Hand-over after the visit to the regional grid operator

The operator runs unmanned indoor switchrooms and wants them inspected without sending people in. It will buy by framework tender, 100 machines a year: a seven-axis robot arm on a self-driving lifting vehicle with a turntable. The seventh axis lets the elbow swing clear of cabinets while the camera holds its view.

What they need:
- 5 kg at the tool flange, and 1,450 mm reach from the arm's upright base axis to that flange. The tool must roll 300° either way and return to a taught view within 1 mm.
- Tool face to ISO 9409-1-50-4-M6. The first tool is their camera, 98 mm square, held by M4 screws on an 80 mm square, with 24 V and Ethernet.
- Doors are 950 mm wide. The vehicle must turn on the spot in a 1,200 mm aisle with the arm drawn in, and drive at 1.3 m/s. Floors have dips and humps of 8 mm.
- With the arm taken off, the vehicle must carry their spares frames: 500 kg, four corner legs 950 mm apart inside, underside at 305 mm. It lifts a frame 20 mm clear and can turn beneath it.
- The machine itself may weigh 350 kg, for the tail lift of their van.
- Their charging docks are 48 V. Three hours' work between charges.
- Dry, dusty rooms, 5 to 40 °C, with fitters sometimes present. Driverless-truck rules (ISO 3691-4) apply, with two-channel stops.
- Their own fitters do the repairs. A failed joint board must be changed on site without opening motor or gear.

The tender ceiling is 70,000 euros, so parts and labour should stay under 42,000.

We have turning, milling, sheet metal, welding and assembly in house. Regular suppliers cover casting, forging, extrusion, gear cutting, heat treatment, plastics and rubber moulding, thermoforming, printing, and circuit boards.

## Design

**Where the loads are worst**

The arm is worst off stretched out level. From shoulder axis to flange I plan 774 + 688 + 98 = 1,560 mm, so 5 kg alone asks 5 × 9.81 × 1.56 = 77 N m of the shoulder. With the arm's own weight I estimate 248 N m there and 83 N m at the elbow. A frame of 500 kg with about 70 kg of table and lift parts asks 570 × 9.81 = 5.6 kN of the lift. The arm is held to 1,200 W, which at a low 42 V is 29 A.

**Seven joints from three drives**

One drive size throughout would save drawings, but weight far out costs torque. The medium drive's output bearing, gear, motor and brake weigh 0.75 kg more than the small one's. Used for the last three joints, at about 0.95, 1.46 and 1.5 m, they would add 29 N m and use up the shoulder's rating. So base and shoulder get the large drive, upper-arm roll and elbow the medium, and the last three joints the small.

Planetary gears are cheaper, but 5 arc minutes of play at the shoulder is 2.3 mm at the tool. Strain wave gears hold the 1 mm far better. Lasting torque is motor × ratio × 0.7:
- large: 3.3 × 120 × 0.7 = 277 N m
- medium: 1.25 × 100 × 0.7 = 87 N m
- small: 0.42 × 100 × 0.7 = 29 N m

Spring-applied brakes hold 384, 130 and 40 N m at the output. A crossed roller bearing takes each joint's tilting load, so no second output bearing is needed.

**Wires through the middle**

A lead outside the 140 mm base joint would need 440 mm of slack for each turn. Every drive is therefore hollow. A thin tube fixed to the output shields the wires from the fast rotor shaft and carries the absolute encoder ring. Its bore is 15, 13 or 7 mm. The harness is two loose cores and two twisted pairs round a 1.8 mm Ethernet quad, so a joint's turning mostly twists it. The camera's Ethernet comes outside only between two M8 sockets on the forearm, which turn as one, and again from flange to camera. No outside lead crosses a joint.

**Links for a hundred sets a year**

Foot, shoulder, elbow and wrist have cored rooms that branch off to one side. Die-casting tools would not pay at this volume, and milling from solid would turn most of the billet to chips. They are sand cast in A356, with 5 mm walls at the necks, 1.1° draft on the barrels, and stock only where they are machined. The straight links are drawn 6061 tube with turned ends. Both wrist housings are the same piece, because the forearm ends in the same 62 mm spigot as a small output hub.

The foot holds the arm's computer and power board, so no separate cabinet is needed.

**Standing on castors, driving on springs**

Fixed drive wheels with sprung castors would let the outstretched arm rock the vehicle. I do the reverse: four swivel castors, bolted on without springs, carry the body, and the two drive wheels slide on posts under springs, 10 mm up and 12 mm down. Springs and the unit's own weight press each wheel down with about 615 N.

The wheels stand across the middle and both ends are arcs about it, so the vehicle turns within its own length. Each 750 W servo with 20:1 gearing gives 43 N m, or 430 N at a 200 mm wheel, and 860°/s, which is 1.5 m/s.

Steel suits the vehicle: it is cheap, and its weight keeps the castors down. The battery stands in the nose.

**A lift that also clamps**

The table must rise, turn and then hold still for a camera. Stiff guides and play-free table gears would be costly. Instead, the ball screw pulls the lowered table onto four lined rests with 6 kN. They lie 250 mm from the centre, so friction holds 6,000 × 0.4 × 0.25 = 600 N m before any weight is counted, above the base joint's 340 N m peak. Guides and gears then need only ordinary play. The table turns only when raised 5 mm or more.

The lift is rated at 10 kN and peaks at 16. Its thrust enters an 18 mm S355 floor plate between two cross ribs, 8 × 50 mm. At the peak the nearer takes 9.4 kN over 344 mm: 9,400 × 344 / 4 / 3,333 = 243 MPa without the plate's help, of the steel's 355.

Table torque is 1.27 × 80 × 5 × 0.85 = 430 N m. A 1 m square frame of 500 kg has 83 kg m² and needs 65 N m to reach 45°/s in one second. The pinion is induction hardened; the ring gear is quenched and tempered.

The sinking table closes its gap over the cover to 2 mm. A safety edge round its rim makes the lift stop and rise again if a hand lies there.

**Getting 29 A to the arm**

Supply cables follow the lift in a hanging U-loop of 45 mm radius. Another loop could serve the table's half turn each way, but it needs a drum's worth of room. A slip ring 56 mm across, with 40 A ways, fits inside the slewing bearing. The foot plugs onto a socket in the aluminium adapter plate as it goes down on its dowels.

Stops, bumpers and scanner reach a safety controller on two channels. It opens two contactors in series.

**Covers**

Injection tools would not pay for a hundred machines. The covers are 4 mm vacuum-formed ABS, and nose and tail come off the same tools.

**Assembly and repair**

The hub, seal, retainer and output bearing of six joints are pressed together on the bench and screwed on as one. The forearm's wider hub covers its retainer's screws, so it slides in afterwards.

Each servo board sits behind motor and brake, plugs onto both, and lifts off over the wire tube. Four boards lie behind caps. The base joint's needs the foot lifted and its controller tray taken out, and the two roll joints' need a screwed splice opened, so those splices are not bonded.

The vehicle is built upward: wheels, lift, controls, covers, table, then the arm from its foot outward.

**Check against the brief**

- Payload 5 kg: missed in one pose for lasting work. Shoulder (248 of 277 N m) and elbow (83 of 87) hold while the load's centre is within 80 mm of the flange, but by estimated weights, and at 80 mm with nothing in hand at the elbow. With the forearm level and square to a level upper arm, the roll joint carries elbow, forearm and load, about 18 kg, another 50 mm out: 83 + 9 = 92 N m against 87. Its 157 N m peak covers short holds; after 20 s the controller closes the joint's brake, which holds 130. Lasting motion there stays missed: both joints need a 1.5 N m motor, for 105 N m of the gear's 108.
- Reach: met, 54 + 1,560 = 1,614 mm.
- Tool roll: met, 360° either way.
- Return within 1 mm: not shown. Over a dip the body rocks on two castors: 8 mm, 441 mm from their diagonal, is 18 mm at a camera 1 m up. Feet to steady the parked vehicle are to be worked out, then tested.
- Tool face and camera: met, four M6 on a 50 mm circle, four M4 on an 80 mm square, 24 V at 1.2 A, and Ethernet.
- Doors: met by the vehicle, 869 mm from the green button on one side to the key switch on the other.
- Aisle: met by the vehicle, 1,090 mm over the bumpers. The arm isn't drawn in yet: as modelled, its camera stands about 680 mm from the middle. A pose within 600 mm, and 475 to each side for the doors, must be found.
- Speed: met, 1.5 m/s with the arm.
- Floors: met for a dip or hump under a drive wheel alone. Missed with the castors on humps and a wheel in a dip, or the other way round: that asks 16 mm, and there are 12 down and 10 up. Four unsprung castors also rock on an uneven floor. The drive wheels stand outside the castors, so a tilted body asks 8 + 8 × 350 / 278 = 18 mm. They must get 19 mm each way. The gearboxes would then sink 4 mm into the floor plate, and a spring that presses with 240 N would be down to 65; room and springs for it are to be worked out.
- Frames: with the adapter plate off as well, the table is at 275 mm lowered and 335 mm raised, so it lifts them 30 mm clear. The inner leg corners are 672 mm from the centre; the vehicle sweeps 545. Strength under 500 kg is to be tested. Wheel pressure doesn't grow with load, so a laden vehicle must drive more slowly. No camera looks up, so frames must stand on floor marks. They are also wider than the 950 mm doors; the operator is to be asked about both. The button box's stop loops and reset leave with the plate. So a second green button stands on the right cover, and a plug is packed with the machine. Behind the tail cover it goes on the safety controller in place of the arm's control cable: it closes the loops, ends the vehicle's CAN line with 120 ohm and sets the laden speed. An arm can't move with it on, as that cable feeds the logic of its servo boards, and without this the brakes stay closed. With the arm's 40 A fuse drawn as well, the slip ring's leads are dead, and are tied under its driver.
- Mass: the budget is 306 kg, but adding up the pieces gives about 340. The second is only 10 kg under the limit, and changes will add to it; to be weighed. If over, the 26 kg adapter plate must be pocketed.
- 48 V: met. Three hours: 1,920 Wh allows 640 W on average; to be tested.
- Stops: two channels provided, but the truck rules are missed as long as the vehicle can drive with the arm out; the rest is to be tested. The one scanner looks forward, so reversing relies on the tail bumper and must be slow. The safety controller caps this speed and the laden one: the wheel servos have two-channel encoders, and their drives hold the caps that it sends them over CAN by a safety protocol. Stopping tests will set both. Fitters aren't yet guarded from the moving arm: it needs safe limits of speed and force, or scanners all round.
- Dust and 5 to 40 °C: each joint has shaft seals; to be tested.
- Board change: met, with the dismantling described.
- Cost: not costed; the pieces must be priced against the 42,000. Three shared drive sizes, sand castings, steel plate and formed covers serve it.

Stability is the main trade-off. With a 10 mm floor plate the machine would weigh about 300 kg, and with payload its castors would stay down to about 485 N m over a side, against an estimated 365 at rest and 440 at the shoulder's peak. At 265 kg they would hold only 394. The plate is therefore 18 mm thick, which puts 41 kg more where it lies lowest. The castors bear 0.278 m out, so they hold 485 + 41 × 9.81 × 0.278 = 597 N m, and 506 if the machine comes out at its budget. Floor grip about the upright, near 280 N m, is also below the base joint's peak, so with the arm on the controllers hold base joint and turntable to 200 N m. The arm must be drawn in for driving and slowed when outstretched. The safety controller must block the wheels until sensors show the arm drawn in; which sensors, and where they sit, is to be worked out. The slip ring's ten signal ways are all taken, so it must get more for them.

**Not yet steady enough to release**

The model that follows lacks six changes asked for above: the longer wheel travel, the drawn-in pose, the sensors for a drawn-in arm with their slip ring ways, the stronger motors, the steadying feet, and the guarding of fitters. Its release waits for all.

design.py (build123d, millimetres) builds the pieces and their assembly, and ends with product, the parts list, where each made piece names the folder of its shop programs. Its other words: bodies: what moves as one, the first standing still; joins: how the copies of a body hold; joints: a tree, each at 0 in the pose drawn; stops: copies that meet at the end of a range; couples: gears, screws, belts and cables; rolls: how it runs on the floor; springs: their two ends; cables: drawn only; order: each copy with the way it comes from, and how far; show: about six seconds of the product at work; along: threaded on before the wire is fixed; yearly: how many are made in a year; spec: the ratings, loads, sizes and flows of such a product; drives: what moves each axis; tools: tool points with their payload. Part 1 of 6:

FILE: design.py
"""Mobile manipulator: a seven-axis arm, with its controller in its foot, on a lifting vehicle with a turntable."""

import math
from bisect import bisect
from contextlib import contextmanager
from itertools import accumulate
from types import SimpleNamespace as Sizes

from build123d import *


# ---------------------------------------------------------------- fits
FIT = 0.05  # play of a pilot, on the diameter, off the shaft
BOND = 0.06  # glue gap on the diameter
CLOSE = 0.02  # play of a pilot that centres a gear or an encoder
PRESS = 0.04  # interference of a plain bush
FLAT = 0.45  # depth of the flats that drive the hubs on a rotor shaft
PRELOAD_GAP = 0.8  # room for the spring behind a rotor bearing
SEAT = 0.01  # interference of a bearing (k5 on the shaft, N6 in the housing) or an m6 dowel
STRETCH = 0.02  # share that a rubber band is made under the size it grips
ROD_PLAY, POST_PLAY = 0.04, 0.3  # in their bushes: four lift rods that are aligned, two posts that are not
LEAD = 0.5  # lead-in chamfer
EDGE = 0.4  # chamfer on cut edges that a hand meets
KEY_PLAY = 0.06  # a gear's keyway is so much over its size (DIN 6885, D10)
TURN_GAP = 0.5  # between faces that turn against each other
STOCK = 2.5  # on the faces of a casting that are machined
DRAFT = math.tan(math.radians(1.1))
PITCH = {2: 0.4, 2.5: 0.45, 3: 0.5, 4: 0.7, 5: 0.8, 6: 1, 8: 1.25, 10: 1.5, 12: 1.75}
CLEAR = {2: 2.4, 2.5: 2.9, 3: 3.4, 4: 4.5, 5: 5.5, 6: 6.6, 8: 9, 10: 11}
SUNK_HEAD = 2.24  # ISO 10642 head over its thread
DOWEL, DOWEL_L = 4, 10  # clocks each bolted joint face

J1, J2, J3, J4, J5, J6, J7 = 26, -24, 92, 112, -79, -36, -62
ROLL_RANGE, BEND_RANGE = (-360, 360), (-70, 180)

# ---------------------------------------------------------------- joint drives: z = 0 on the output bearing's front, the output looks to +z
LIP = 1.5  # the housing stands beyond the bearing and centres its retainer
BEARING_LIP, BRAKE_EAR, RING_T, RING_HUB, READER_T, READ_GAP = 2, 2, 3, 4, 2.5, 0.5
BOARD_T, BOARD_ROOM, GUARD_T, GUARD_HUB = 1.6, 12, 3, 54
POST_ANGLE, OUT_ANGLE, MOTOR_ANGLE, BRAKE_ANGLE = 60, 120, 240, 90  # standoffs and sockets round a servo board
PLUG_H, PAIR = 10, 1.6  # height of a mated harness plug, and diameter of a twisted pair
QUAD, QUAD_ANGLE, QUAD_NOTCH = 1.8, -15, 7  # the camera's Ethernet quad, where it passes a servo board, and the notch for it in the small one
PLUG_GAP = 1.5  # for solder tails, between a blind-mate plug and its board
BRAKE_PLUG, BRAKE_POLE = (4, 8), 3.5  # its section, and the pitch of its two pins
CAP_SCREW_R, CAP_SCREW_ANGLE, PLUG_HOLE, PLUG_HEAD = 23, 45, 18, 24
CUP_WALL, TOOTH_PLAY, CUP_PILOT = 0.8, 0.15, 3
SEAL_LAND, SEAL_GRIP = 0.06, 0.2  # a seal's track is ground so far under its size (h11), and its jacket is so far over


def drive_size(**given):
    """A joint size, with the stations of its parts along the axis."""
    s = Sizes(**given)
    s.top = s.retainer + s.band
    s.spokes = s.count
    s.collar = s.retainer + math.ceil(s.retainer_m + TURN_GAP)
    s.radial_z = (s.collar + s.top) / 2
    s.cup_z = -s.roller[2] - s.disc
    s.spline_z = s.cup_z - s.cup
    s.seal_z = s.spline_z + 1
    s.shield_z = s.spline_z - s.spline_w
    s.motor_z = s.shield_z - s.shield
    s.stack_z = s.motor_z - 1 - s.winding
    s.stack_end = s.stack_z - s.stack
    s.floor = s.stack_end - s.winding - s.winding_gap
    s.abutment = s.floor - BEARING_LIP
    s.rear = s.abutment - s.ball[2]
    s.board_z = s.rear - BRAKE_EAR - s.post
    s.ring_z = s.board_z + READER_T + READ_GAP
    s.shaft_end = s.ring_z + RING_T + TURN_GAP
    s.guard_z = s.board_z - BOARD_T - BOARD_ROOM
    s.tube_end = s.guard_z - GUARD_T
    s.clamp_z = s.cup_z - s.boss[2] - s.clamp
    s.pilot_z = CUP_PILOT - s.roller[2]
    s.motor_plug_r = (s.brake + s.pole) / 2 + 1
    s.brake_plug_r = s.brake / 2 + 7
    return s


# rated: the motor's lasting torque x ratio x 0.7, inside the gear's largest average (281, 108 and 39 N m).
# peak, and the brake's hold x ratio, stay inside the gear's repeated peak (459, 157 and 54 N m).
# amps: at the rated torque, in a winding that reaches the joint's speed on 48 V; at the peak 26, 18 and 8 A.
# core, lead: diameters of a PTFE harness core (4 and 1.5 mm2) and of a motor lead (2.5, 1 and 0.5 mm2); pole: pitch of their contacts.
# The gear sets are ordered with a hollow plug that seats the inner seal, and with their screw holes to these sizes.
LARGE = drive_size(
    name="Large", od=140, body=82, retainer=8, band=21, count=8,
    roller=(80, 120, 16), seal=(94, 108, 6), inner_seal=(18, 30, 5), retainer_m=4, retainer_count=8, retainer_pcd=128, retainer_screw=16,
    hub=118, pocket=66, hub_floor=10, radial_m=5, radial_screw=20, face_m=6, face_pcd=102, face_screw=20, disc=4,
    gear=32, ratio=120, series="high-torque", teeth_d=81, cup=24, boss=(26, 52, 5), clamp=11, boss_m=8, boss_pcd=40, boss_screw=30,
    spline=110, spline_w=14, spline_m=5, spline_pcd=100, spline_count=12, spline_screw=30, shield=6,
    stator=85, stack=30, gap_d=63, rotor=51, rim=2, winding=5.5, winding_gap=2, ball=(30, 42, 7), shaft=(22, 28), tube=18, tube_bore=15, tail=(17, 23, 4),
    neck=96, mount_m=6, mount_pcd=112, mount_screw=20, flange=8, brake=71, brake_l=19, post=25, post_m=3, post_pcd=88,
    rings=(48, 36), board=110, inlet_r=49, outlet_r=34, core=3.2, lead=2.6, pole=7, plugs=5.5, sleeve=18,
    torque=3.3, amps=21, hold=3.2, gear_rated=178, rated=277, peak=340, speed=163,
    grams=Sizes(roller=(402, 298), gear=(445, 115, 330), motor=(380, 195, 247), brake=(345, 55)))
MEDIUM = drive_size(
    name="Medium", od=116, body=71, retainer=7, band=19, count=8,
    roller=(60, 90, 13), seal=(70, 82, 5), inner_seal=(16, 25, 3), retainer_m=4, retainer_count=8, retainer_pcd=102, retainer_screw=12,
    hub=94, pocket=48, hub_floor=8, radial_m=4, radial_screw=16, face_m=5, face_pcd=80, face_screw=16, disc=3,
    gear=25, ratio=100, series="standard", teeth_d=63.5, cup=22, boss=(20, 40, 4), clamp=10, boss_m=6, boss_pcd=30, boss_screw=25,
    spline=85, spline_w=10, spline_m=4, spline_pcd=77, spline_count=12, spline_screw=25, shield=5,
    stator=70, stack=18, gap_d=51, rotor=40, rim=2, winding=5, winding_gap=2, ball=(25, 37, 7), shaft=(18, 23), tube=16, tube_bore=13, tail=(15, 21, 4),
    neck=80, mount_m=4, mount_pcd=88, mount_screw=16, flange=7, brake=56, brake_l=15, post=22, post_m=3, post_pcd=73,
    rings=(44, 32), board=92, inlet_r=40, outlet_r=31, core=2.2, lead=1.8, pole=4.5, plugs=5, sleeve=15,
    torque=1.25, amps=10, hold=1.3, gear_rated=67, rated=87, peak=157, speed=163,
    grams=Sizes(roller=(170, 130), gear=(181, 68, 171), motor=(161, 110, 115), brake=(170, 30)))
SMALL = drive_size(
    name="Small", od=76, retainer=5, band=14, count=6,
    roller=(40, 65, 10), seal=(48, 58, 4), inner_seal=(10, 17, 3), retainer_m=2.5, retainer_count=12, retainer_pcd=70.5, retainer_screw=10,
    hub=62, pocket=31, hub_floor=6, radial_m=3, radial_screw=12, face_m=None, disc=2.5,
    gear=17, ratio=100, series="standard", teeth_d=43, cup=21, boss=(13, 29, 3), clamp=5, boss_m=4, boss_pcd=21, boss_screw=16,
    spline=60, spline_w=6.5, spline_m=2.5, spline_pcd=55, spline_count=6, spline_screw=16, shield=4,
    stator=50, stack=14, gap_d=35, rotor=26, rim=1.5, winding=4, winding_gap=1, ball=(15, 24, 5), shaft=(11, 14), tube=10, tube_bore=7, tail=(9, 14, 3),
    brake=40, brake_l=12, post=18, post_m=2.5, post_pcd=52,
    rings=(34, 22), board=70, inlet_r=30.5, outlet_r=26, core=2.2, lead=1.3, pole=4.5, plugs=5, sleeve=15,
    torque=0.42, amps=4.4, hold=0.4, gear_rated=24, rated=29, peak=54, speed=225,
    grams=Sizes(roller=(90, 70), gear=(68, 35, 47), motor=(69, 43, 49), brake=(70, 13)))
# The forearm roll's hub carries the forearm's moment (66 N m level, 157 at the elbow's peak). Its collar is only 4 thick, so that twelve screws draw it tight;
# the worst of them has 190 N sideways (460 at the peak), over 1.3 mm of free shank.
ROOT = Sizes(**vars(SMALL) | dict(name="Forearm", od=88, hub=76, radial_m=4, spokes=12))

# ---------------------------------------------------------------- links
CAST_WALL, BAND_T, CAP_SPIGOT, CAP_RIM, CORD = 5, 2, 6, 4, 2
GLAND = (1.6, 2.6)  # across and along, for a cap's O-ring
GLAND_LEAD, GLAND_ANGLE = 1.2, 20  # length and slope of the lead-in before it (ISO 3601-2)
FOOT_Y, FOOT_W, FOOT_FRONT, FOOT_L, FOOT_H, FOOT_CORNER = 160, 160, 73, 200, 150, 28
FOOT_BOLTS, FOOT_BOLT_Z, SCOOP = (128, 110), 34, 22
FOOT_ROOM = (130, 124)  # at the floor and under the flange
BAY_W, BAY_H, BAY_WALL, BAY_END = 92, 52, 7, 13  # connector bay
FOOT_DOWELS, FOOT_DOWEL, SPOT_FACE = 146, 6, 11
TRAY, TRAY_Y, TRAY_SCREWS = (84, 193, 3), 27.5, (68, 183)
POWER_BOARD, POWER_Y, POWER_POSTS, POWER_POST = (70, 128), 44, (60, 116), 6
SUPPLY_SOCKET, BUS_SOCKET, LOGIC_SOCKET, COMPUTER_SOCKET = (0, -8), (22, -2), (12, 22), (-12, 92)  # on the power board
COMPUTER, COMPUTER_POST = (70, 68, 13), 22
SPREADER, SPREADER_Y, PAD_T, PAD_SEAT = (44, 38), 85, 2, (52, 46, 2)  # the computer's heat spreader, its pad, and the milled seat in the bay's ceiling
PANEL, PANEL_Z, PANEL_WINDOW, PANEL_SCREWS, SOCKET_STEP = (80, 36, 3), 29, (60, 18), (70, 27), 20
GASKET_T, GASKET_SQUEEZED = 1, 0.8

# Pitch joints: z along the joint, x toward the neck. Rows are x, y0, y1, z0, z1, fullness.
SHOULDER = Sizes(
    name="Shoulder", drive=LARGE, od=156, offset=54, height=137, dome=-87, back=-66, gap=45, drive_z=94, end=157, end_dome=168, band=22,
    pillar=15, out_z=102, out_y=28, out_x=141, cable_way=(4, 7),
    neck=[(0, -72, 40, -38, 22, 2.4), (25, -79, 42, -54, 28, 2.4), (55, -82, 38, -62, 30, 2.4), (82, -87, 21, -64, 31, 2.3), (98, -96, 16, -65, 37, 2.1),
          (114, -111, 16, -68, 54, 2), (127, -122, 16, -70, 68, 2), (137, -124, 16, -70, 70, 2)],
    arm=[(45, -48, 48, 58, 148, 2.2), (65, -43, 48, 57, 149, 2.2), (85, -36, 57, 57, 149, 2.1), (105, -32, 73, 50, 154, 2), (125, -30, 84, 45, 159, 2), (141, -30, 86, 44, 160, 2)])
ELBOW = Sizes(
    name="Elbow", drive=MEDIUM, od=130, offset=50, height=110, dome=-72, back=-55, gap=37, drive_z=82, end=132, end_dome=141, band=18,
    pillar=15, out_z=86, out_y=52, out_x=126, cable_way=(36, 3),
    neck=[(0, -61, 33, -32, 18, 2.4), (20, -66, 35, -45, 23, 2.4), (45, -70, 30, -51, 25, 2.4), (66, -76, 13, -53, 26, 2.3), (79, -84, 8, -54, 31, 2.1),
          (91, -97, 8, -56, 45, 2), (102, -106, 8, -58, 56, 2), (110, -108, 8, -58, 58, 2)],
    arm=[(10, -20, 56, 52, 120, 2.4), (35, -14, 62, 49, 126, 2.4), (62, 0, 68, 48, 127, 2.3), (85, 6, 80, 46, 128, 2.1), (110, 8, 94, 43, 130, 2), (126, 8, 96, 42, 130, 2)])
BLEND_R, WRIST_BLEND_R = 8, 3  # where a neck meets its barrel
WEB_PILOT, DRUM_PLAY, NECK_FLANGE, NECK_PILOT = 3, 1, 16, 4
SOCKET_L, SOCKET_SPIGOT, SOCKET_BORE = 45, 25, 97
UPPER_TUBE, UPPER_L, UPPER_SCREWS, CONE_SCREWS, FORE_SCREWS = 114.3, 336, 12, 8, 4
RAW_WALL, TUBE_WALL = 4, 3  # of an arm tube as drawn, and at its bored ends
FOREARM_L, ROLL_OD, CONE_L, FORE_TUBE, FORE_L, FORE_SPIGOT, SPIGOT_WALL = 688, ROOT.od, 171, 80, 195, 18, 5
WRIST_Z, WRIST_STUB, WRIST_COLLAR, WRIST_WALL = -45, 41, 74.5, 4
WRIST = Sizes(name="Wrist", drive=SMALL, od=96, flare=-86, back=-114, dome=-126, drive_z=0, pillar=10, board_room=SMALL.board + 2, board_floor=SMALL.board_z + 1.5)
WRIST_WAY, WRIST_WAY_Z, WRIST_WAY_X, WRIST_HOLE = (24, 12), -60, 27.5, 6.8  # cable way beside the stator
FLANGE_D, FLANGE_L, FLANGE_FLOOR, LIGHT_RING = 94, 34, 12, (86, 5)
ISO_PCD, ISO_RECESS, ISO_PILOT, ISO_PIN, ISO_STEP = 50, 31.5, 63, 6, 3  # ISO 9409-1-50-4-M6
TOOL_SPACER, TOOL_PLATE, TOOL_SCREWS, TOOL_CAMERA = (72, 14), (96, 96, 8), 80, (98, 98, 16)
NET_ANGLE, NET_CONE_Z, NET_END_Z = 90, 125, 45  # Ethernet sockets on the far side of the forearm's cone and end
NET_M, NET_L, NET_SEAT, NET_PLUG = 8, 17, 4, (9, 24)  # M8 x 1 (IEC 61076-2-114): thread, its length, the plug's seat, and height and reach of its outlet
TOOL_SUPPLY = (25.4, 25.4, 10)  # 1 x 1 inch converter in the flange
TOOL_COUPLER = (*TOOL_SUPPLY[:2], 6)  # on the converter's pins: the end of the arm's bus

# ---------------------------------------------------------------- vehicle skin
SKIN, SEAM, KNEE_R = 4, 0.1, 3
END_R, SKIRT_Z, CREASE_Z, BROW_R, BROW_Z = 530, 23, 140, 508, 243.5
HALF_W, SIDE_R, BELT_Z = 420, 9000, 192
SIDE_LINE = [(-3, SKIRT_Z), (-3, 38), (0, 48), (0, BELT_Z)]
BELT_LINE = [(0, BELT_Z + 2 * SEAM), (0, 203), (-22, 211), (-22, 227), (-9.5, 233), (-10.5, BROW_Z)]
NOSE_LINE = [(306, 71, 36), (349, BELT_Z - 3, 40)]  # x, z and radius of the sweep between nose and apron
LIGHT = [(104, 209), (348, 209), (360, 234), (114, 234)]
LIGHT_CORNERS = (4.5, 14)  # radii of its sharp and its blunt corners
SLOT_W, SLOT_Z, SLOT_H, SLOT_BACK = 584, 131, 31, 428
STOP_ANGLE, STOP_Z, STOP_WELL, STOP_DEPTH, BUTTON_HOLE = 40.5, 126, 62, 26, 22.3
STOP_BACK, STOP_BACK_SLOT, SWITCH_HOLE = (76, 64, 8), 32, 22.5
TOP_Z, TOP_RIM_Z, TOP_R, TOP_HALF_W, TOP_CORNER, TOP_EDGE, TOP_DRAFT, TOP_HOLE = 265, 244, 513, 414, 70, 12, 8, 560
BUMPER_Z, BUMPER_H, BUMPER_OUT, BUMPER_ANGLE, BUMPER_END_R = 40, 19, 15, 48.5, 6
RAIL_H, RAIL_T, RAIL_ANGLE, RAIL_SCREW_ANGLE = 32, 2, 50, 49.2  # the bumper's carrier; its screws stand beyond the edge's sealed ends
LEAD_HOLE = 9  # passes the bumper's lead with its M8 snap plug
SILL_Z, SILL_T, SILL_ANGLE = (18, 36), 6, 2.05
TOP_SEAM = 0.6  # between the halves of the top cover
COIL_AT, COIL_R, COIL_RISE, LEAD_D = (184, 140), (102, 90), 48, 6
TIE_W, TIE_T = 4.8, 1.2
ELBOW_TIE_ANGLE, FOREARM_TIE_ANGLE = -35, -67  # where the camera's lead passes under them
COIL_STRAP = Sizes(angle=100, r=88, bundle=(27, 43), width=40, tail=0)
COIL_TIE = Sizes(angle=-15, r=92, bundle=(27, 37), width=TIE_W, tail=80)
NOSE_SCREW_X, NOSE_SCREW_Z, SIDE_SCREW_Y, SIDE_SCREW_Z = 150, 81, 175, 63
DISPLAY, DISPLAY_Y, DISPLAY_Z = (68, 56), 212, 130
START_Y = 145  # of the second green button, on the right cover beside the display
SWITCH_Y = {"Main": DISPLAY_Y, "Tow": 50 - DISPLAY_Y, "Release": -DISPLAY_Y}  # along the left cover, toward the nose
TABLE_D, TABLE_Z, TABLE_T, TABLE_BORE = 784, 267, 8, 240
TABLE_EDGE, TABLE_EDGE_GAP = (10, 10), 2  # width and height of the safety edge that rings the lowered table, and its gap to this
TABLE_EDGE_PCD = TABLE_D + 2 * TABLE_EDGE_GAP + TABLE_EDGE[0]
EDGE_CLIPS, CLIP_HOLE, EDGE_LEAD_ANGLE = 16, 4.8, 68  # its push-in clips, their holes, and where its lead goes down
SKIRT_D, SKIRT_H, SKIRT_T = 552, 65, 3  # guards the gears while the lift is up
RESTS, REST_D, LINING_T = (450, 220), 34, 3
PLATE_D, PLATE_T, PLATE_PCD, PLATE_SCREWS = 784, 20, 450, 6
PLATE_SINK = 2  # of the screw heads: their tips grip 7 mm of the table and end 1 mm inside it, clear of the rests
PLATE_TOP = TABLE_Z + TABLE_T + PLATE_T
CHANNEL_W, CHANNEL_R, CHANNEL_DEEP, CHANNEL_Y = 22, 9, 14, (25, 96, 132)  # way of the arm's supply
SUPPLY_LEADS = ((9, -4), (7, 5))  # diameter and x of the arm's power and control cables
DOCK, DOCK_NOSE, DOCK_FLANGE, DOCK_RECESS, DOCK_SCREWS = (20, 30, 19), (16, 26, 6), (48, 14, 3), (52, 22), 36  # connector between vehicle and arm
DOCK_Y = sum(CHANNEL_Y[1:]) / 2
BOX, BOX_AT, BOX_LID, BOX_WALL, BUTTON_STEP = (100, 160, 55), (-175, 116), 20, 3, 56
LATCH, LATCH_Y = (110, 22, 9), 45

# ---------------------------------------------------------------- vehicle running gear and lift
CHASSIS_Z, CHASSIS_T, CHASSIS_R, CHASSIS_W = 22, 18, END_R - SKIN - SEAM, 812  # its ends back the bumpers, and its weight keeps the castors down
RIB_T, RIB_H, RIB_X, RIB_L, CROSS_RIB_Y = 8, 50, 176, 740, (-132, 30)  # frame that spreads the lift's thrust
FLOOR_Z = CHASSIS_Z + CHASSIS_T
WHEEL_D, WHEEL_W, TRACK, TYRE, WHEEL_WELL = 200, 50, 700, 15, (66, 190)
CASTORS, CASTOR_D, CASTOR_W, CASTOR_H, CASTOR_TRAIL = (616, 632), 75, 32, 100, 30
CASTOR_PLATE, CASTOR_HOLES, CASTOR_WELL = (77, 67, 3), (61.5, 51.5), 144
CASTOR_SECTION = [(0, CASTOR_W / 2 + 4), (9.8, CASTOR_W / 2 + 4), (9.8, CASTOR_W / 2), (CASTOR_D - 6, CASTOR_W / 2), (CASTOR_D, CASTOR_W / 2 - 3)]
BEND_R = {4: 6, 5: 8, 6: 8, 8: 12}  # by thickness
CASTOR_BRIDGE, MOTOR_BRIDGE, SENSOR_BRIDGE = (164, 104, CASTOR_H + 8 - FLOOR_Z, 8), (112, 96, 58, 6), (136, 50, 40, 6)  # span, width, height, thickness
BRACKET, BRACKET_SCREWS = (50, 30, 55, 5), (-25, -41)  # foot, width, height, thickness
TAB, CUT_PLAY, COAT = (20, 6), 0.2, 0.16  # width and depth of the tabs that locate a bridge, play of a laser-cut seat, and powder on two faces
COVER_POST_IN, COVER_POST_D = 43, 16  # from a castor's axis
COVER_POSTS = (CASTORS[0] - 2 * COVER_POST_IN * math.sin(math.radians(STOP_ANGLE)), CASTORS[1] - 2 * COVER_POST_IN * math.cos(math.radians(STOP_ANGLE)))
END_WASHER = {6: (24, 3), 8: (32, 4)}
POSTS, POST_D, POST_FOOT, DROOP, BUMP = (594, 270), 20, 30, 12, 10
CARRIER_T, CARRIER_HUB, CARRIER_ARM, CARRIER_Z, CARRIER_END = 40, 90, 40, 75, 22
BUSH_D, BUSH_FLANGE = 26, (40, 3)
# The castors stay down against 615 N m over the ends and 597 over the sides. With the stretched arm and 5 kg the whole machine gives 330 over the tail (405 at
# the shoulder's peak), and at the worst table angle 385 (460) over the nose and 365 (440) over a side. Wheels and castors grip against 280 N m about the upright.
SPRING_D, SPRING_WIRE, SPRING_COILS, SPRING_FREE = 40, 4, 6, 79  # 240 N each, and 130 N at full droop
DECK, DECK_Z, PILLARS = (632, 310, 10), 171, (600, 140)
SPRING_Z = CARRIER_Z + CARRIER_ARM + BUSH_FLANGE[1]
LIFT_Z, LIFT_PLATE, STROKE, RODS, ROD_D, ROD_COLLAR, PIN_D, PIN_L = 200, (350, 280, 12), 60, (300, 220), 25, 34, 16, 8
GUIDE = Sizes(d=40, length=59, flange=62, flange_t=8, pcd=51)  # plain bush: it bears the tilting moment of the arm
NUT = Sizes(d=40, length=51, flange=62, flange_t=10, pcd=51)  # ball nut 25 x 5
SCREW_Y, SCREW_D, SCREW_LEAD, SCREW_TOP, NUT_Z, JOURNAL, JOURNAL_KEY = -65, 25, 5, 211, 98, 20, 6
SUPPORT = Sizes(d=68, high=28, race=46, pcd=53, way=40)  # axial angular contact ball bearing ZKLF 2068
LOCK_NUT, SPACER_D = (32, 10), 30  # M20 x 1
LIFT_GEARS, TABLE_GEARS, GEAR_W, LIFT_GEAR_Z = (2, 57, 27), (3, 110, 22), 16, 73  # module, wheel, pinion
LIFT_BACKLASH, TABLE_BACKLASH = 0.2, 0.08  # off each gear's teeth
SLEW = Sizes(d=160, od=295, w=35, inner_pcd=184, outer_pcd=270, count=12)
RING_GEAR_T, SLEW_SEAT, SLEW_PILOT, SLEW_PLAY, SEAT_BORE, SEAT_DOWELS = 20, 216, 5, 0.15, 148, 200
DOWEL_SLOT = (FOOT_DOWEL + 2, FOOT_DOWEL + FIT, 9)  # length, width and depth, for the bearing seat's second dowel
WHEEL_SERVO = Sizes(box=90, long=90, motor=80, motor_l=185, pilot=70, nose=46, shaft=22, shaft_l=98, key=6, hub=WHEEL_W, end_m=8, holes=(70, 70), ears=0, lever=60)
AUX_SERVO = Sizes(box=64, long=70, motor=60, motor_l=150, pilot=60, nose=5, shaft=16, shaft_l=32, key=5, hub=25, end_m=6, holes=(44, 80), ears=8, lever=0)
TABLE_SERVO = Sizes(box=80, long=110, motor=60, motor_l=150, pilot=60, nose=5, shaft=22, shaft_l=52, key=6, hub=36, end_m=8, holes=(98, 76), ears=8, lever=0)
SENSOR_Y = 468
SLIP = Sizes(d=56, length=72, below=28, flange=80, flange_t=3, pcd=68, hub=30, drum=36, top=57, screws=18)  # slip ring on the table's axis; z = 0 on the lift plate
DRIVER, DRIVER_ANGLE, DRIVER_NOTCH = (10, 2), -75, (12, 5)  # the strap that turns its rotor, and the notch for this in the table
LOOP_X, LOOP_Y, LOOP_R, LOOP_Z = 80, 90, 45, 45  # middle, radius and lowest line of the cable loop that follows the lift
LOOP_LEADS = {"table servo": (7, -10), "power": (9, 0), "control": (7, 10)}  # diameter, and place beside the middle
HANGER, HANGER_SCREWS, HANGER_SCREW_X = (34, 52, 52, 4), 40, 24  # foot, width, height, thickness
CLAMP, CLAMP_EAR, CLAMP_DROP, LOOP_WINDOW = (14, 14), 12, 44, (68, 46)
# Bought units on two ears: length, width, height, x, y
BATTERY = (306, 260, 155, 0, -290)  # 12.3 litres for 1920 Wh; it stands in the nose, against the arm's weight
CONTROLLER, SAFETY, CONTACTOR, CONVERTER = (120, 100, 60, -75, 369), (120, 45, 90, 75, 397), (120, 45, 70, 75, 341), (120, 40, 40, -85, 190)
SERVO_DRIVE, CHOPPER, FLOOR_CAMERA, SPEAKER = (120, 60, 110, 75, 277), (120, 60, 40, 85, 190), (40, 40, 21, 0, 0), (60, 50, 40, 0, 110)
EAR, EAR_T = 14, 3
HOOD, HOOD_Y, HOOD_T, HOOD_FOOT = (303, 168, 150), 336, 1.5, 16  # span, width, height
HOOD_WINDOW, HOOD_WINDOW_R = (140, 110), 10  # ways for cables and air


# ================================================================ shapes that many pieces share
UP = (Align.CENTER, Align.CENTER, Align.MIN)
DOWN = (Align.CENTER, Align.CENTER, Align.MAX)
FLIP = Rot(180, 0, 0)


def outline(*corners, plane=Plane.XY):
    """A face through corners (u, v). A third value chamfers the corner or, if negative, rounds it; "arc" marks the middle of an arc."""
    points, marks = [Vector(c[0], c[1]) for c in corners], []
    for k, (corner, p) in enumerate(zip(corners, points)):
        size = corner[2] if len(corner) > 2 else 0
        if size == "arc" or not size:
            marks.append((p, size == "arc"))
            continue
        a, b = (points[k - 1] - p).normalized(), (points[(k + 1) % len(points)] - p).normalized()
        half = math.acos(a.dot(b)) / 2
        leg = size if size > 0 else -size / math.tan(half)
        middle = [(p - (a + b).normalized() * size * (1 / math.sin(half) - 1), True)] if size < 0 else []
        marks += [(p + a * leg, False), *middle, (p + b * leg, False)]
    edges = []
    for k, (p, middle) in enumerate(marks):
        q, bent = marks[(k + 1) % len(marks)]
        if not middle:
            edges.append(Edge.make_three_point_arc(p, q, marks[(k + 2) % len(marks)][0]) if bent else Edge.make_line(p, q))
    return plane * Face(Wire(edges))


def half(*corners):
    """Half the section of a round piece, from corners (diameter, z)."""
    return outline(*[(c[0] / 2, *c[1:]) for c in corners], plane=Plane.XZ)


def ring(bore, od, z0, z1, edge=0):
    return half((bore, z0, edge * bool(bore)), (od, z0, edge), (od, z1, edge), (bore, z1, edge * bool(bore)))


def turned(face):
    with BuildPart() as piece:
        revolve(face, Axis.Z)
    return piece.part


def circle_of(pcd, count, z=0, start=0, under=False):
    """Places on a bolt circle, looking up, or down if under."""
    return [Rot(0, 0, start + 360 * k / count) * Pos(pcd / 2, 0, z) * Rot(180 * under, 0, 0) for k in range(count)]


def corners_of(size, z=0, under=False, at=(0, 0)):
    """Places at the corners of a rectangle, or at both ends of a line."""
    return [Pos(at[0] + x, at[1] + y, z) * Rot(180 * under, 0, 0) for x in sorted({size[0] / 2, -size[0] / 2}) for y in sorted({size[1] / 2, -size[1] / 2})]


def spokes_of(od, count, z, m, frame=Pos()):
    """Places of countersunk screws round a barrel, with the rims of their heads just under its face."""
    r = math.sqrt(od**2 - (SUNK_HEAD * m) ** 2) / 2 - 0.05
    return [frame * Rot(0, 0, 360 * (k + 0.5) / count) * Pos(r, 0, z) * Rot(0, 90, 0) for k in range(count)]


def drill(places, d, depth):
    with Locations(*places):
        Cylinder(d / 2, depth, align=DOWN, mode=Mode.SUBTRACT)


def tap(places, m, engaged):
    """Blind threads for screws that go in so far."""
    drill(places, m, engaged + 2 * PITCH[m])
    drill(places, m - PITCH[m], engaged + 4 * PITCH[m])


def sink(places, m, depth, over=2):
    """Countersunk clearance holes; the places are the tops of the heads, and the cones run on so far over them."""
    mouths, rim = [at * Pos(0, 0, over) for at in places], SUNK_HEAD * m / 2 + over
    drill(mouths, CLEAR[m], depth + over)
    with Locations(*mouths):
        Cone(m / 2, rim, rim - m / 2, align=DOWN, mode=Mode.SUBTRACT)


def block(size, z=0, radius=0, at=(0, 0), mode=Mode.ADD, plane=Plane.XY):
    """A box with round upright corners that stands on z."""
    x, y = size[0] / 2, size[1] / 2
    face = outline(*[(at[0] + u, at[1] + v, -radius) for u, v in ((-x, -y), (x, -y), (x, y), (-x, y))], plane=plane.offset(z))
    extrude(face, size[2], dir=plane.z_dir, mode=mode)


def hexagon(flats, z):
    r = flats / math.sqrt(3)
    return outline(*[(r * math.sin(k * math.pi / 3), r * math.cos(k * math.pi / 3)) for k in range(6)], plane=Plane.XY.offset(z))


def neck_section(x, y0, y1, z0, z1, power, mid):
    """A neck's outline across x, widest at the height mid, where the mould parts."""
    y, wide, edges = (y0 + y1) / 2, (y1 - y0) / 2, []
    for high in (z1 - mid, z0 - mid):
        turns = [k * math.pi / 400 for k in range(401)]
        rise = [abs(math.sin(t)) ** (2 / power) if 0 < k < 400 else 0 for k, t in enumerate(turns)]
        fine = [Vector(x, y + wide * math.copysign(abs(math.cos(t)) ** (2 / power), math.cos(t)), mid + high * r) for t, r in zip(turns, rise)]
        run = [0, *accumulate((b - a).length for a, b in zip(fine, fine[1:]))]
        spots = [(bisect(run, s := run[-1] * k / 12) - 1, s) for k in range(1, 12)]
        points = [fine[0], *(fine[i] + (fine[i + 1] - fine[i]) * ((s - run[i]) / (run[i + 1] - run[i])) for i, s in spots), fine[-1]]
        ways = [Vector(0, 0, way * high).normalized() * (run[-1] / 12) for way in (1, -1)]
        edges.append(Edge.make_spline(points, ways, parameters=list(range(13)), scale=False))
    return Wire(edges)


def neck(rows, mid, wall=0, count=14):
    """A smooth solid along x through the rows; with a wall, the room inside it."""
    if wall:
        near = [(rows[max(k - 1, 0)], rows[min(k + 1, len(rows) - 1)]) for k in range(len(rows))]
        rows = [(r[0], *(r[i] + wall * math.hypot(1, (b[i] - a[i]) / (b[0] - a[0])) * (1 if i % 2 else -1) for i in range(1, 5)), r[5]) for r, (a, b) in zip(rows, near)]
    rates = [[(v - u) / (b[0] - a[0]) for u, v in zip(a, b)] for a, b in zip(rows, rows[1:])]
    slopes = [rates[0], *([2 * p * q / (p + q) if p * q > 0 else 0 for p, q in zip(a, b)] for a, b in zip(rates, rates[1:])), rates[-1]]
    sections = []
    for i in range(count):
        x = rows[0][0] + (rows[-1][0] - rows[0][0]) * i / (count - 1)
        k = min(bisect([r[0] for r in rows], x) - 1, len(rows) - 2)
        h = rows[k + 1][0] - rows[k][0]
        t = (x - rows[k][0]) / h
        row = [(1 + 2 * t) * (1 - t) ** 2 * a + t * (1 - t) ** 2 * h * p + t * t * (3 - 2 * t) * b + t * t * (t - 1) * h * q for a, b, p, q in zip(rows[k], rows[k + 1], slopes[k], slopes[k + 1])]
        sections.append(neck_section(*row, mid))
    return Solid.make_loft(sections)


# ================================================================ joint drives: made pieces
def drive_bore(s):
    """Seats of output bearing, circular spline and stator, from the front; then that of the rotor's fixed bearing, which goes in from behind.
    Its shoulder takes the wave generator's pull (214 N at most), and it is bored to the measured ring, so that the brake's flange nips this."""
    inner, lip = s.stator - 2 * s.rim, s.ball[1] - 3
    return [(s.roller[1], LIP, LEAD), (s.roller[1], -s.roller[2]), (s.spline, -s.roller[2], LEAD), (s.spline, s.motor_z),
            (s.stator + BOND, s.motor_z, 0.3), (s.stator + BOND, s.stack_end), (inner, s.stack_end), (inner, s.floor),
            (lip, s.floor), (lip, s.abutment), (s.ball[1] - SEAT, s.abutment), (s.ball[1] - SEAT, s.rear, LEAD)]


def lead_places(s, z):
    """One hole for each phase, straight under the end turns and clear of the brake."""
    r = (s.brake + s.stator - 2 * s.rim) / 4
    return [Rot(0, 0, MOTOR_ANGLE) * Pos(r, k * s.pole, z) * FLIP for k in (-1, 0, 1)]


def spline_places(s, z):
    return circle_of(s.spline_pcd, s.spline_count, z, 180 / s.count if s is SMALL else 0)


def drive_holes(s):
    tap(circle_of(s.retainer_pcd, s.retainer_count, LIP), s.retainer_m, s.retainer_screw - s.retainer + LIP)
    tap(spline_places(s, s.motor_z), s.spline_m, s.spline_screw - s.spline_w - s.shield)
    tap(circle_of(s.post_pcd, 3, s.rear, POST_ANGLE, under=True), s.post_m, 6 - BRAKE_EAR)
    drill(lead_places(s, s.rear), s.lead + 0.6, s.floor - s.rear)
    with Locations(*lead_places(s, s.rear)):
        Cone(s.lead / 2 + 0.3, s.lead / 2 + 0.7, 0.4, align=DOWN, mode=Mode.SUBTRACT)


def mount_places(s, z, under):
    return circle_of(s.mount_pcd, s.count, z, 180 / s.count, under)


def mount_dowel(s, z, under):
    return circle_of(s.mount_pcd + 2, 1, z, 180, under)


def drive_housing(s):
    with BuildPart() as housing:
        revolve(half(*drive_bore(s), (s.neck - FIT, s.rear, LEAD), (s.neck - FIT, -s.body), (s.od - FIT, -s.body, 1), (s.od - FIT, LIP, LEAD)), Axis.Z)
        drive_holes(s)
        tap(mount_places(s, -s.body, True), s.mount_m, s.mount_screw - s.flange)
        drill(mount_dowel(s, -s.body, True), DOWEL, DOWEL_L / 2 + 1)
    return housing.part


def bearing_retainer(s):
    # retainer and hub are shimmed to the measured rings, so that both nip them
    inner = (s.roller[0] + s.roller[1]) / 2 + 3
    with BuildPart() as retainer:
        revolve(half((inner, 0), (s.roller[1] - FIT, 0, 0.3), (s.roller[1] - FIT, LIP), (s.od, LIP, LEAD), (s.od, s.retainer, LEAD),
                     (s.seal[1], s.retainer, LEAD), (s.seal[1], 1), (inner, 1)), Axis.Z)
        drill(circle_of(s.retainer_pcd, s.retainer_count, s.retainer), CLEAR[s.retainer_m], s.retainer)
    return retainer.part


def radial_taps(s, d, z):
    """Threads round a spigot for the screws of a link's collar."""
    places = [Rot(0, 0, 360 * (k + 0.5) / s.spokes) * Pos(d / 2, 0, z) * Rot(0, 90, 0) for k in range(s.spokes)]
    tap(places, s.radial_m, s.radial_screw - (collar_od(s) - s.hub) / 2 + 0.5)


def collar_od(s):
    return WRIST_COLLAR if s is SMALL else s.od - 2 * BAND_T


def output_hub(s):
    low, floor = -s.roller[2], s.hub_floor - s.roller[2]
    # The forearm's hub reaches over the retainer's screws and goes in after them, so it slides into its ring (g5), on which the load stands still.
    under, journal = (s.collar, s.roller[0] - CLOSE) if s is ROOT else (s.retainer + 1, s.roller[0] + SEAT)
    with BuildPart() as hub:
        revolve(half((s.tube + 0.5, s.pilot_z + LEAD), (s.boss[0], s.pilot_z + LEAD), (s.boss[0], low, 0.3),
                     (journal, low, LEAD), (journal, 0), (s.seal[0], 0, LEAD), (s.seal[0], under),
                     (s.hub - FIT, under, LEAD), (s.hub - FIT, s.top, 1), (s.pocket, s.top, s.pocket // 8), (s.pocket, floor), (s.tube + 0.5, floor)), Axis.Z)
        drill(circle_of(s.boss_pcd, s.count, floor), CLEAR[s.boss_m], s.hub_floor)
        radial_taps(s, s.hub, s.radial_z)
        if s.face_m:
            tap(circle_of(s.face_pcd, s.count, s.top), s.face_m, s.face_screw - s.flange)
            drill(circle_of(s.face_pcd, 1, s.top, 90 / s.count), DOWEL, DOWEL_L / 2 + 1)
    return hub.part


def clamp_disc(s):
    with BuildPart() as disc:
        revolve(ring(s.boss[0] + 0.4, s.seal[0], 0, s.disc), Axis.Z)
        drill(circle_of(s.boss_pcd, s.count, s.disc), CLEAR[s.boss_m], s.disc)
    return disc.part


def cup_clamp(s):
    """Its spigot runs through flexspline and clamp disc into the output hub, and centres the cup on the output bearing."""
    face, spigot = s.cup_z - s.boss[2], s.boss[0] - CLOSE
    with BuildPart() as clamp:
        revolve(half((s.tail[0], s.clamp_z, 0.2), (s.boss[1], s.clamp_z, LEAD), (s.boss[1], face, LEAD), (spigot, face), (spigot, s.pilot_z, 0.3), (s.tail[0], s.pilot_z)), Axis.Z)
        drill(circle_of(s.boss_pcd, s.count, face), s.boss_m, s.clamp)
    return clamp.part


def seal_track(s):
    return s.spline_z - 1, s.clamp_z


def tube_section(s, ground=SEAL_LAND):
    """One journal sits in the cup clamp; the other carries the absolute ring against its shoulder and runs in the tail bearing."""
    journal, shoulder, (low, top) = s.tail[0] - CLOSE, s.ring_z + RING_T, seal_track(s)
    track = [(s.tube, low), (s.tube - ground, low)] if ground else []
    return half((s.tube_bore, s.tube_end), (journal, s.tube_end, 0.3), (journal, shoulder), (s.tube, shoulder, 0.2), *track, (s.tube - ground, top), (journal, top),
                (journal, s.pilot_z, 0.3), (s.tube_bore, s.pilot_z))


def wire_tube(s):
    return turned(tube_section(s))


def motor_shield(s):
    """The front bearing slides in it, against a disc spring."""
    seat, end = s.shield_z - BEARING_LIP + PRELOAD_GAP, s.shield_z - BEARING_LIP - s.ball[2]
    with BuildPart() as shield:
        revolve(half((s.ball[1] - 3, s.shield_z), (s.ball[1] - 3, seat), (s.ball[1] + FIT, seat), (s.ball[1] + FIT, end, LEAD), (s.ball[1] + 6, end, LEAD),
                     (s.ball[1] + 6, s.motor_z), (s.spline - FIT, s.motor_z, LEAD), (s.spline - FIT, s.shield_z, 0.3)), Axis.Z)
        drill(spline_places(s, s.shield_z), CLEAR[s.spline_m], s.shield)
    return shield.part


def journals(s):
    return (s.rear, s.abutment), (s.shield_z - BEARING_LIP - s.ball[2], s.shield_z + 1)


def flats(s):
    """From and to, under the brake hub and under the wave generator; then the flats' distance from the axis."""
    return ((s.shaft_end, s.rear), (s.shield_z + 1, s.spline_z)), s.shaft[1] / 2 - FLAT


def rotor_section(s, stock=0):
    """Hollow shaft: wave generator, bearing, rotor, bearing, then brake hub and encoder ring."""
    tip, front, end, journal, shoulder = s.spline_z, journals(s)[1][0], s.shaft[1] - BOND, s.ball[0] + SEAT + 2 * stock, s.ball[0] + 2.5
    return half((s.shaft[0], tip), (end, tip, LEAD), (end, s.shield_z + 1), (journal, s.shield_z + 1, 0.2 + stock), (journal, front), (shoulder, front), (shoulder, s.stack_z),
                (s.rotor - BOND, s.stack_z, LEAD), (s.rotor - BOND, s.stack_end), (s.rotor + 3, s.stack_end), (s.rotor + 3, s.stack_end - 2), (shoulder, s.stack_end - 2),
                (shoulder, s.abutment), (journal, s.abutment), (journal, s.rear, 0.2 + stock), (end, s.rear), (end, s.shaft_end, LEAD), (s.shaft[0], s.shaft_end))


def rotor_shaft(s):
    spans, x = flats(s)
    with BuildPart() as shaft:
        revolve(rotor_section(s), Axis.Z)
        for low, top in spans:
            block((2, s.shaft[1], top - low), low, at=(x + 1, 0), mode=Mode.SUBTRACT)
    return shaft.part


def flatted_hub(s, section, low, top):
    """A hub whose bore has the flat of the rotor shaft."""
    with BuildPart() as hub:
        revolve(section, Axis.Z)
        block((1, 8, top - low), low, at=(flats(s)[1] + BOND / 2 + 0.5, 0))
    return hub.part


def servo_board(s):
    """Lies face down on the drive, so its angles run the other way."""
    with BuildPart() as board:
        revolve(ring(s.tube + 2, s.board, 0, BOARD_T), Axis.Z)
        drill(circle_of(s.post_pcd, 3, BOARD_T, POST_ANGLE), s.post_m + 0.2, BOARD_T)
        if s is SMALL:
            drill(circle_of(s.board, 1, BOARD_T, -QUAD_ANGLE), QUAD_NOTCH, BOARD_T)
    return board.part

def cable_guard(s):
    """Three-armed plate over the board: it holds the wire tube's tail bearing and the fixed end of the harness, and carries the cap."""
    with BuildPart() as guard:
        with BuildSketch():
            Circle(GUARD_HUB / 2)
            with PolarLocations(s.post_pcd / 4, 3, POST_ANGLE):
                SlotCenterToCenter(s.post_pcd / 2, 9)
            with PolarLocations(s.outlet_r / 2, 1, OUT_ANGLE):
                SlotCenterToCenter(s.outlet_r, s.sleeve + 8)
        extrude(amount=GUARD_T)
        drill([Pos(0, 0, GUARD_T)], s.tail[1] + CLOSE, GUARD_T)
        drill(circle_of(2 * s.outlet_r, 1, GUARD_T, OUT_ANGLE), s.sleeve, GUARD_T)
        drill(circle_of(s.post_pcd, 3, GUARD_T, POST_ANGLE), CLEAR[s.post_m], GUARD_T)
        drill(circle_of(2 * CAP_SCREW_R, 2, GUARD_T, CAP_SCREW_ANGLE), 3, GUARD_T)
    return guard.part


def rubber_band(seat, od, z0, grip, z1):
    """It lies loose over the gap, and from grip on is stretched onto its seat."""
    loose, tight = seat + 0.6, round(seat * (1 - STRETCH), 1)
    return turned(half((loose, z0), (od, z0), (od, z1), (tight, z1), (tight, grip), (loose, grip)))


def gap_band(s):
    """Elastic band over the collar's screws and the turning gap."""
    return rubber_band(collar_od(s), max(s.od, collar_od(s) + 3), s.retainer + TURN_GAP, s.collar + 1, s.top)


# ================================================================ joint drives: bought pieces
def bearing_ring(size, inner, edge=LEAD):
    d, od, w = size
    race, groove = (d + od) / 2 + (-0.3 if inner else 0.3), min((od - d) / 8, w / 4)
    seat = d if inner else od
    return turned(half((seat, 0, edge), (race, 0), (race, w / 2 - groove), (race + 2 * groove, w / 2), (race, w / 2 + groove), (race, w), (seat, w, edge)))


def lip_seal(s):
    d, od, w = s.seal
    return turned(half((od + 0.3, 0, LEAD), (od + 0.3, w), (d + 2, w), (d, w / 3), (d, w / 6), (d + 2, w / 6), (d + 4, w - 1.2), (od - 2.5, w - 1.2), (od - 2.5, 0)))


def inner_seal(s):
    """Sits in the wave generator and runs on the wire tube, so that the gear's grease stays out of the hollow shaft. z = 0 on its back."""
    d, od, w = s.inner_seal
    return turned(half((d + 1.5, 0), (od + SEAL_GRIP, 0, 0.3), (od + SEAL_GRIP, w), (od - 2, w), (od - 2, 1), (d + 2.5, 1), (d + 1.2, w - 0.4), (d, w - 0.4), (d, w - 0.9)))


def circular_spline(s):
    with BuildPart() as spline:
        revolve(ring(s.teeth_d, s.spline - 0.02, s.shield_z, s.spline_z, 0.3), Axis.Z)
        drill(spline_places(s, s.spline_z), CLEAR[s.spline_m], s.spline_w)
    return spline.part


def flexspline(s):
    od, skin = s.teeth_d - 2 * TOOTH_PLAY, s.cup_z - 1
    with BuildPart() as cup:
        revolve(half((s.boss[0], s.cup_z), (s.boss[1], s.cup_z), (s.boss[1], skin), (od, skin, -1.5), (od, s.shield_z + 1), (od - 2 * CUP_WALL, s.shield_z + 1),
                     (od - 2 * CUP_WALL, skin - CUP_WALL, -0.7), (s.boss[1], skin - CUP_WALL), (s.boss[1], s.cup_z - s.boss[2]), (s.boss[0], s.cup_z - s.boss[2], LEAD)), Axis.Z)
        drill(circle_of(s.boss_pcd, s.count, s.cup_z), CLEAR[s.boss_m], s.boss[2])
    return cup.part


def wave_generator(s):
    od, low, seat, top = s.teeth_d - 4 * TOOTH_PLAY - 2 * CUP_WALL, s.shield_z + 1, s.inner_seal[1], s.seal_z + s.inner_seal[2] + LEAD
    section = half((s.shaft[1], low, 0.15), (od, low, LEAD), (od, s.spline_z, LEAD), (od - 4, s.spline_z), (od - 4, s.spline_z - 1), (0.75 * od, s.spline_z - 1), (0.75 * od, s.spline_z),
                   (seat + 4, s.spline_z), (seat + 4, top), (seat, top, LEAD), (seat, s.seal_z), (s.shaft[1], s.seal_z))
    return flatted_hub(s, section, low, s.spline_z)


def stator_stack(s):
    with BuildPart() as stack:
        revolve(ring(s.gap_d, s.stator, s.stack_end, s.stack_z, 0.3), Axis.Z)
        drill(circle_of((s.gap_d + s.stator) / 2 - 1, 18, s.stack_z), s.winding - 0.5, s.stack)
    return stack.part


def stator_windings(s):
    with BuildPart() as windings:
        for z in (s.stack_z, s.stack_end - s.winding):
            revolve(ring(s.gap_d + 1, s.stator - 2 * s.rim - 1, z, z + s.winding, -1.5), Axis.Z)
        with Locations(*circle_of((s.gap_d + s.stator) / 2 - 1, 18, s.stack_z + 2)):
            Box(s.winding / 2, s.winding / 2, s.stack + 4, align=DOWN)
    return windings.part


def rotor_ring(s):
    return turned(ring(s.rotor, s.gap_d - 1.2, s.stack_end, s.stack_z, 0.3))


def brake_back(s):
    return s.rear - s.brake_l


def brake_body(s):
    """Its flange bears on the fixed bearing's outer ring, and the hub of its disc on the inner one."""
    bore, eye = s.shaft[1] + 6.6, s.ball[1] - 3
    with BuildPart() as body:
        revolve(half((eye, s.rear), (s.brake, s.rear), (s.brake, brake_back(s), LEAD), (bore, brake_back(s)), (bore, s.rear - 4.4), (s.brake - 6, s.rear - 4.4),
                     (s.brake - 6, s.rear - 2), (eye, s.rear - 2)), Axis.Z)
        with Locations(*circle_of(s.post_pcd - 6, 3, s.rear, POST_ANGLE)):
            Box(13, 7, BRAKE_EAR, align=DOWN)
        drill(circle_of(s.post_pcd, 3, s.rear, POST_ANGLE), CLEAR[s.post_m], BRAKE_EAR)
    return body.part


def brake_disc(s):
    hub, end = s.ball[0] + 3, s.shaft_end + RING_HUB
    section = half((s.shaft[1], s.rear, 0.15), (hub, s.rear), (hub, s.rear - 2.2), (s.brake - 8, s.rear - 2.2), (s.brake - 8, s.rear - 4.2), (hub, s.rear - 4.2), (hub, end), (s.shaft[1], end))
    return flatted_hub(s, section, end, s.rear)


def preload_spring(s):
    """z = 0 on the bearing's outer ring, which it is drawn 0.2 into."""
    bore, od = s.ball[1] - 3.8, s.ball[1] - 0.3
    return turned(half((bore, -0.2), (od, PRELOAD_GAP - 0.3), (od, PRELOAD_GAP), (bore, 0.1)))


def harness_sleeve(s):
    """z = 0 on the guard's back. It grips each core, so that no twist reaches the plugs, and its head keeps them in their sockets."""
    body, top = s.sleeve + 0.6, GUARD_T + BOARD_ROOM - PLUG_H
    with BuildPart() as sleeve:
        revolve(half((0, 0), (body, 0, LEAD), (body, GUARD_T), (s.sleeve + 2, GUARD_T), (s.sleeve + 2, top), (0, top)), Axis.Z)
        for at, d in zip(circle_of(2 * s.plugs, 4, top, 180), (PAIR, s.core) * 2):
            drill([at], d, top)
    return sleeve.part


def motor_plug(s):
    """Bonded to the housing's back, beside the brake: the board plugs onto it as it goes down on its standoffs."""
    with BuildPart() as plug:
        block((s.pole, 3 * s.pole + 1, s.rear - s.board_z - PLUG_GAP), s.board_z + PLUG_GAP, 0.5, (s.motor_plug_r, 0))
    return plug.part


def brake_plug(s):
    """Comes on the brake's lead, and is bonded like the motor plug, in a jig on the standoffs: the board takes both at once."""
    with BuildPart() as plug:
        block((*BRAKE_PLUG, s.rear - s.board_z - PLUG_GAP), s.board_z + PLUG_GAP, 0.5, (s.brake_plug_r, 0))
    return plug.part


def motor_encoder_ring(s):
    """Its track lies round the absolute ring, so that both are read from the board's front and the board lifts off over the tube."""
    room, hub, web = s.rings[1] + 1, s.shaft[1] + 5, s.shaft_end + 1
    return turned(half((room, s.ring_z), (s.rings[0], s.ring_z, 0.3), (s.rings[0], web, 0.3), (hub, web), (hub, s.shaft_end + RING_HUB),
                       (s.shaft[1], s.shaft_end + RING_HUB, 0.3), (s.shaft[1], s.shaft_end), (room, s.shaft_end)))


def absolute_encoder_ring(s):
    return turned(ring(s.tail[0], s.rings[1], s.ring_z, s.ring_z + RING_T, 0.2))


def make_encoder_reader():
    with BuildPart() as reader:
        block((4, 6, READER_T))
    return reader.part


# ================================================================ foot
def foot_body():
    """Tapers from a rounded rectangle to the base joint's circle; the connector bay runs out behind."""
    back, lean = FOOT_L - FOOT_FRONT, BAY_H * DRAFT
    with BuildPart() as body:
        with BuildSketch():
            RectangleRounded(FOOT_W, 2 * FOOT_FRONT, FOOT_CORNER)
        with BuildSketch(Plane.XY.offset(FOOT_H)):
            with BuildLine():
                for start in range(0, 360, 90):
                    CenterArc((0, 0), LARGE.od / 2, start - 30, 60)
                    CenterArc((0, 0), LARGE.od / 2, start + 30, 30)
            make_face()
        loft()
        extrude(outline((-BAY_W / 2, 0), (BAY_W / 2, 0), (BAY_W / 2 - lean, BAY_H, -6), (lean - BAY_W / 2, BAY_H, -6), plane=Plane.XZ), back, dir=(0, 1, 0))
        with Locations(*corners_of(FOOT_BOLTS, FOOT_BOLT_Z + 2)):
            Cone(SCOOP / 2, SCOOP / 2 + FOOT_H * DRAFT, FOOT_H, align=UP, mode=Mode.SUBTRACT)
    return body.part


def foot_room(low=0):
    x, top, ceiling = BAY_W / 2 - BAY_WALL, BAY_H - BAY_WALL, FOOT_H - LARGE.flange - 1.5
    with BuildPart() as room:
        revolve(half((0, low), (FOOT_ROOM[0], low), (FOOT_ROOM[0], TRAY[2] + 1), (FOOT_ROOM[1], ceiling), (0, ceiling)), Axis.Z)
        extrude(outline((-x, low), (x, low), (x, top, -4), (-x, top, -4), plane=Plane.XZ), FOOT_L - FOOT_FRONT - BAY_END, dir=(0, 1, 0))
    return room.part


PANEL_PLANE = Plane((0, FOOT_L - FOOT_FRONT, PANEL_Z), x_dir=(1, 0, 0), z_dir=(0, 1, 0))


def foot_faces(foot):
    """Sole, joint face and panel face, which are milled."""
    sole, *_, top = foot.faces().sort_by(Axis.Z)
    return sole, top, foot.faces().sort_by(Axis.Y)[-1]


def make_foot():
    with BuildPart() as foot:
        add(foot_body())
        chamfer([edge for face in foot_faces(foot)[1:] for edge in face.edges()], EDGE)
        add(foot_room(), mode=Mode.SUBTRACT)
        revolve(half((0, FOOT_H), (LARGE.neck + 2, FOOT_H), (LARGE.neck, FOOT_H - 1), (LARGE.neck, FOOT_H - 10), (0, FOOT_H - 10)), Axis.Z, mode=Mode.SUBTRACT)
        drill(mount_places(LARGE, FOOT_H, False), CLEAR[LARGE.mount_m], LARGE.flange)
        drill(mount_places(LARGE, FOOT_H - LARGE.flange, False), SPOT_FACE, 2)
        drill(mount_dowel(LARGE, FOOT_H, False), DOWEL + 0.1, LARGE.flange + 2)
        drill(corners_of(FOOT_BOLTS, FOOT_BOLT_Z + 3), SCOOP - 2, 3)
        drill(corners_of(FOOT_BOLTS, FOOT_BOLT_Z), CLEAR[10], FOOT_BOLT_Z)
        drill(corners_of((FOOT_DOWELS, 0), under=True), FOOT_DOWEL + 0.1, 10)
        block(TRAY, radius=6, at=(0, TRAY_Y), mode=Mode.SUBTRACT)
        block((*PAD_SEAT[:2], PAD_SEAT[2] + 1), BAY_H - BAY_WALL - 1, 8, (0, SPREADER_Y), Mode.SUBTRACT)
        tap(corners_of(TRAY_SCREWS, TRAY[2], True, (0, TRAY_Y)), 3, 5)
        block((*PANEL_WINDOW, BAY_END + 1), -BAY_END - 1, 6, mode=Mode.SUBTRACT, plane=PANEL_PLANE)
        tap([PANEL_PLANE.location * at for at in corners_of(PANEL_SCREWS)], 3, 5)
    return foot.part


def power_posts(z):
    return corners_of(POWER_POSTS, z, at=(0, POWER_Y)) + corners_of((POWER_POSTS[0], 0), z, at=(0, POWER_Y))


def make_controller_tray():
    with BuildPart() as tray:
        block((TRAY[0] - 1, TRAY[1] - 1, TRAY[2]), radius=6, at=(0, TRAY_Y))
        block((CHANNEL_W, CHANNEL_Y[2] - CHANNEL_Y[1] - 4, TRAY[2]), radius=8, at=(0, DOCK_Y - FOOT_Y), mode=Mode.SUBTRACT)
        sink(corners_of(TRAY_SCREWS, 0, True, (0, TRAY_Y)), 3, TRAY[2])
        drill(power_posts(TRAY[2]) + corners_of((DOCK_SCREWS, 0), TRAY[2], at=(0, DOCK_Y - FOOT_Y)), 3, TRAY[2])
    return tray.part


def make_power_board():
    with BuildPart() as board:
        block((*POWER_BOARD, BOARD_T), at=(0, POWER_Y))
        drill(power_posts(BOARD_T), 3.2, BOARD_T)
    return board.part
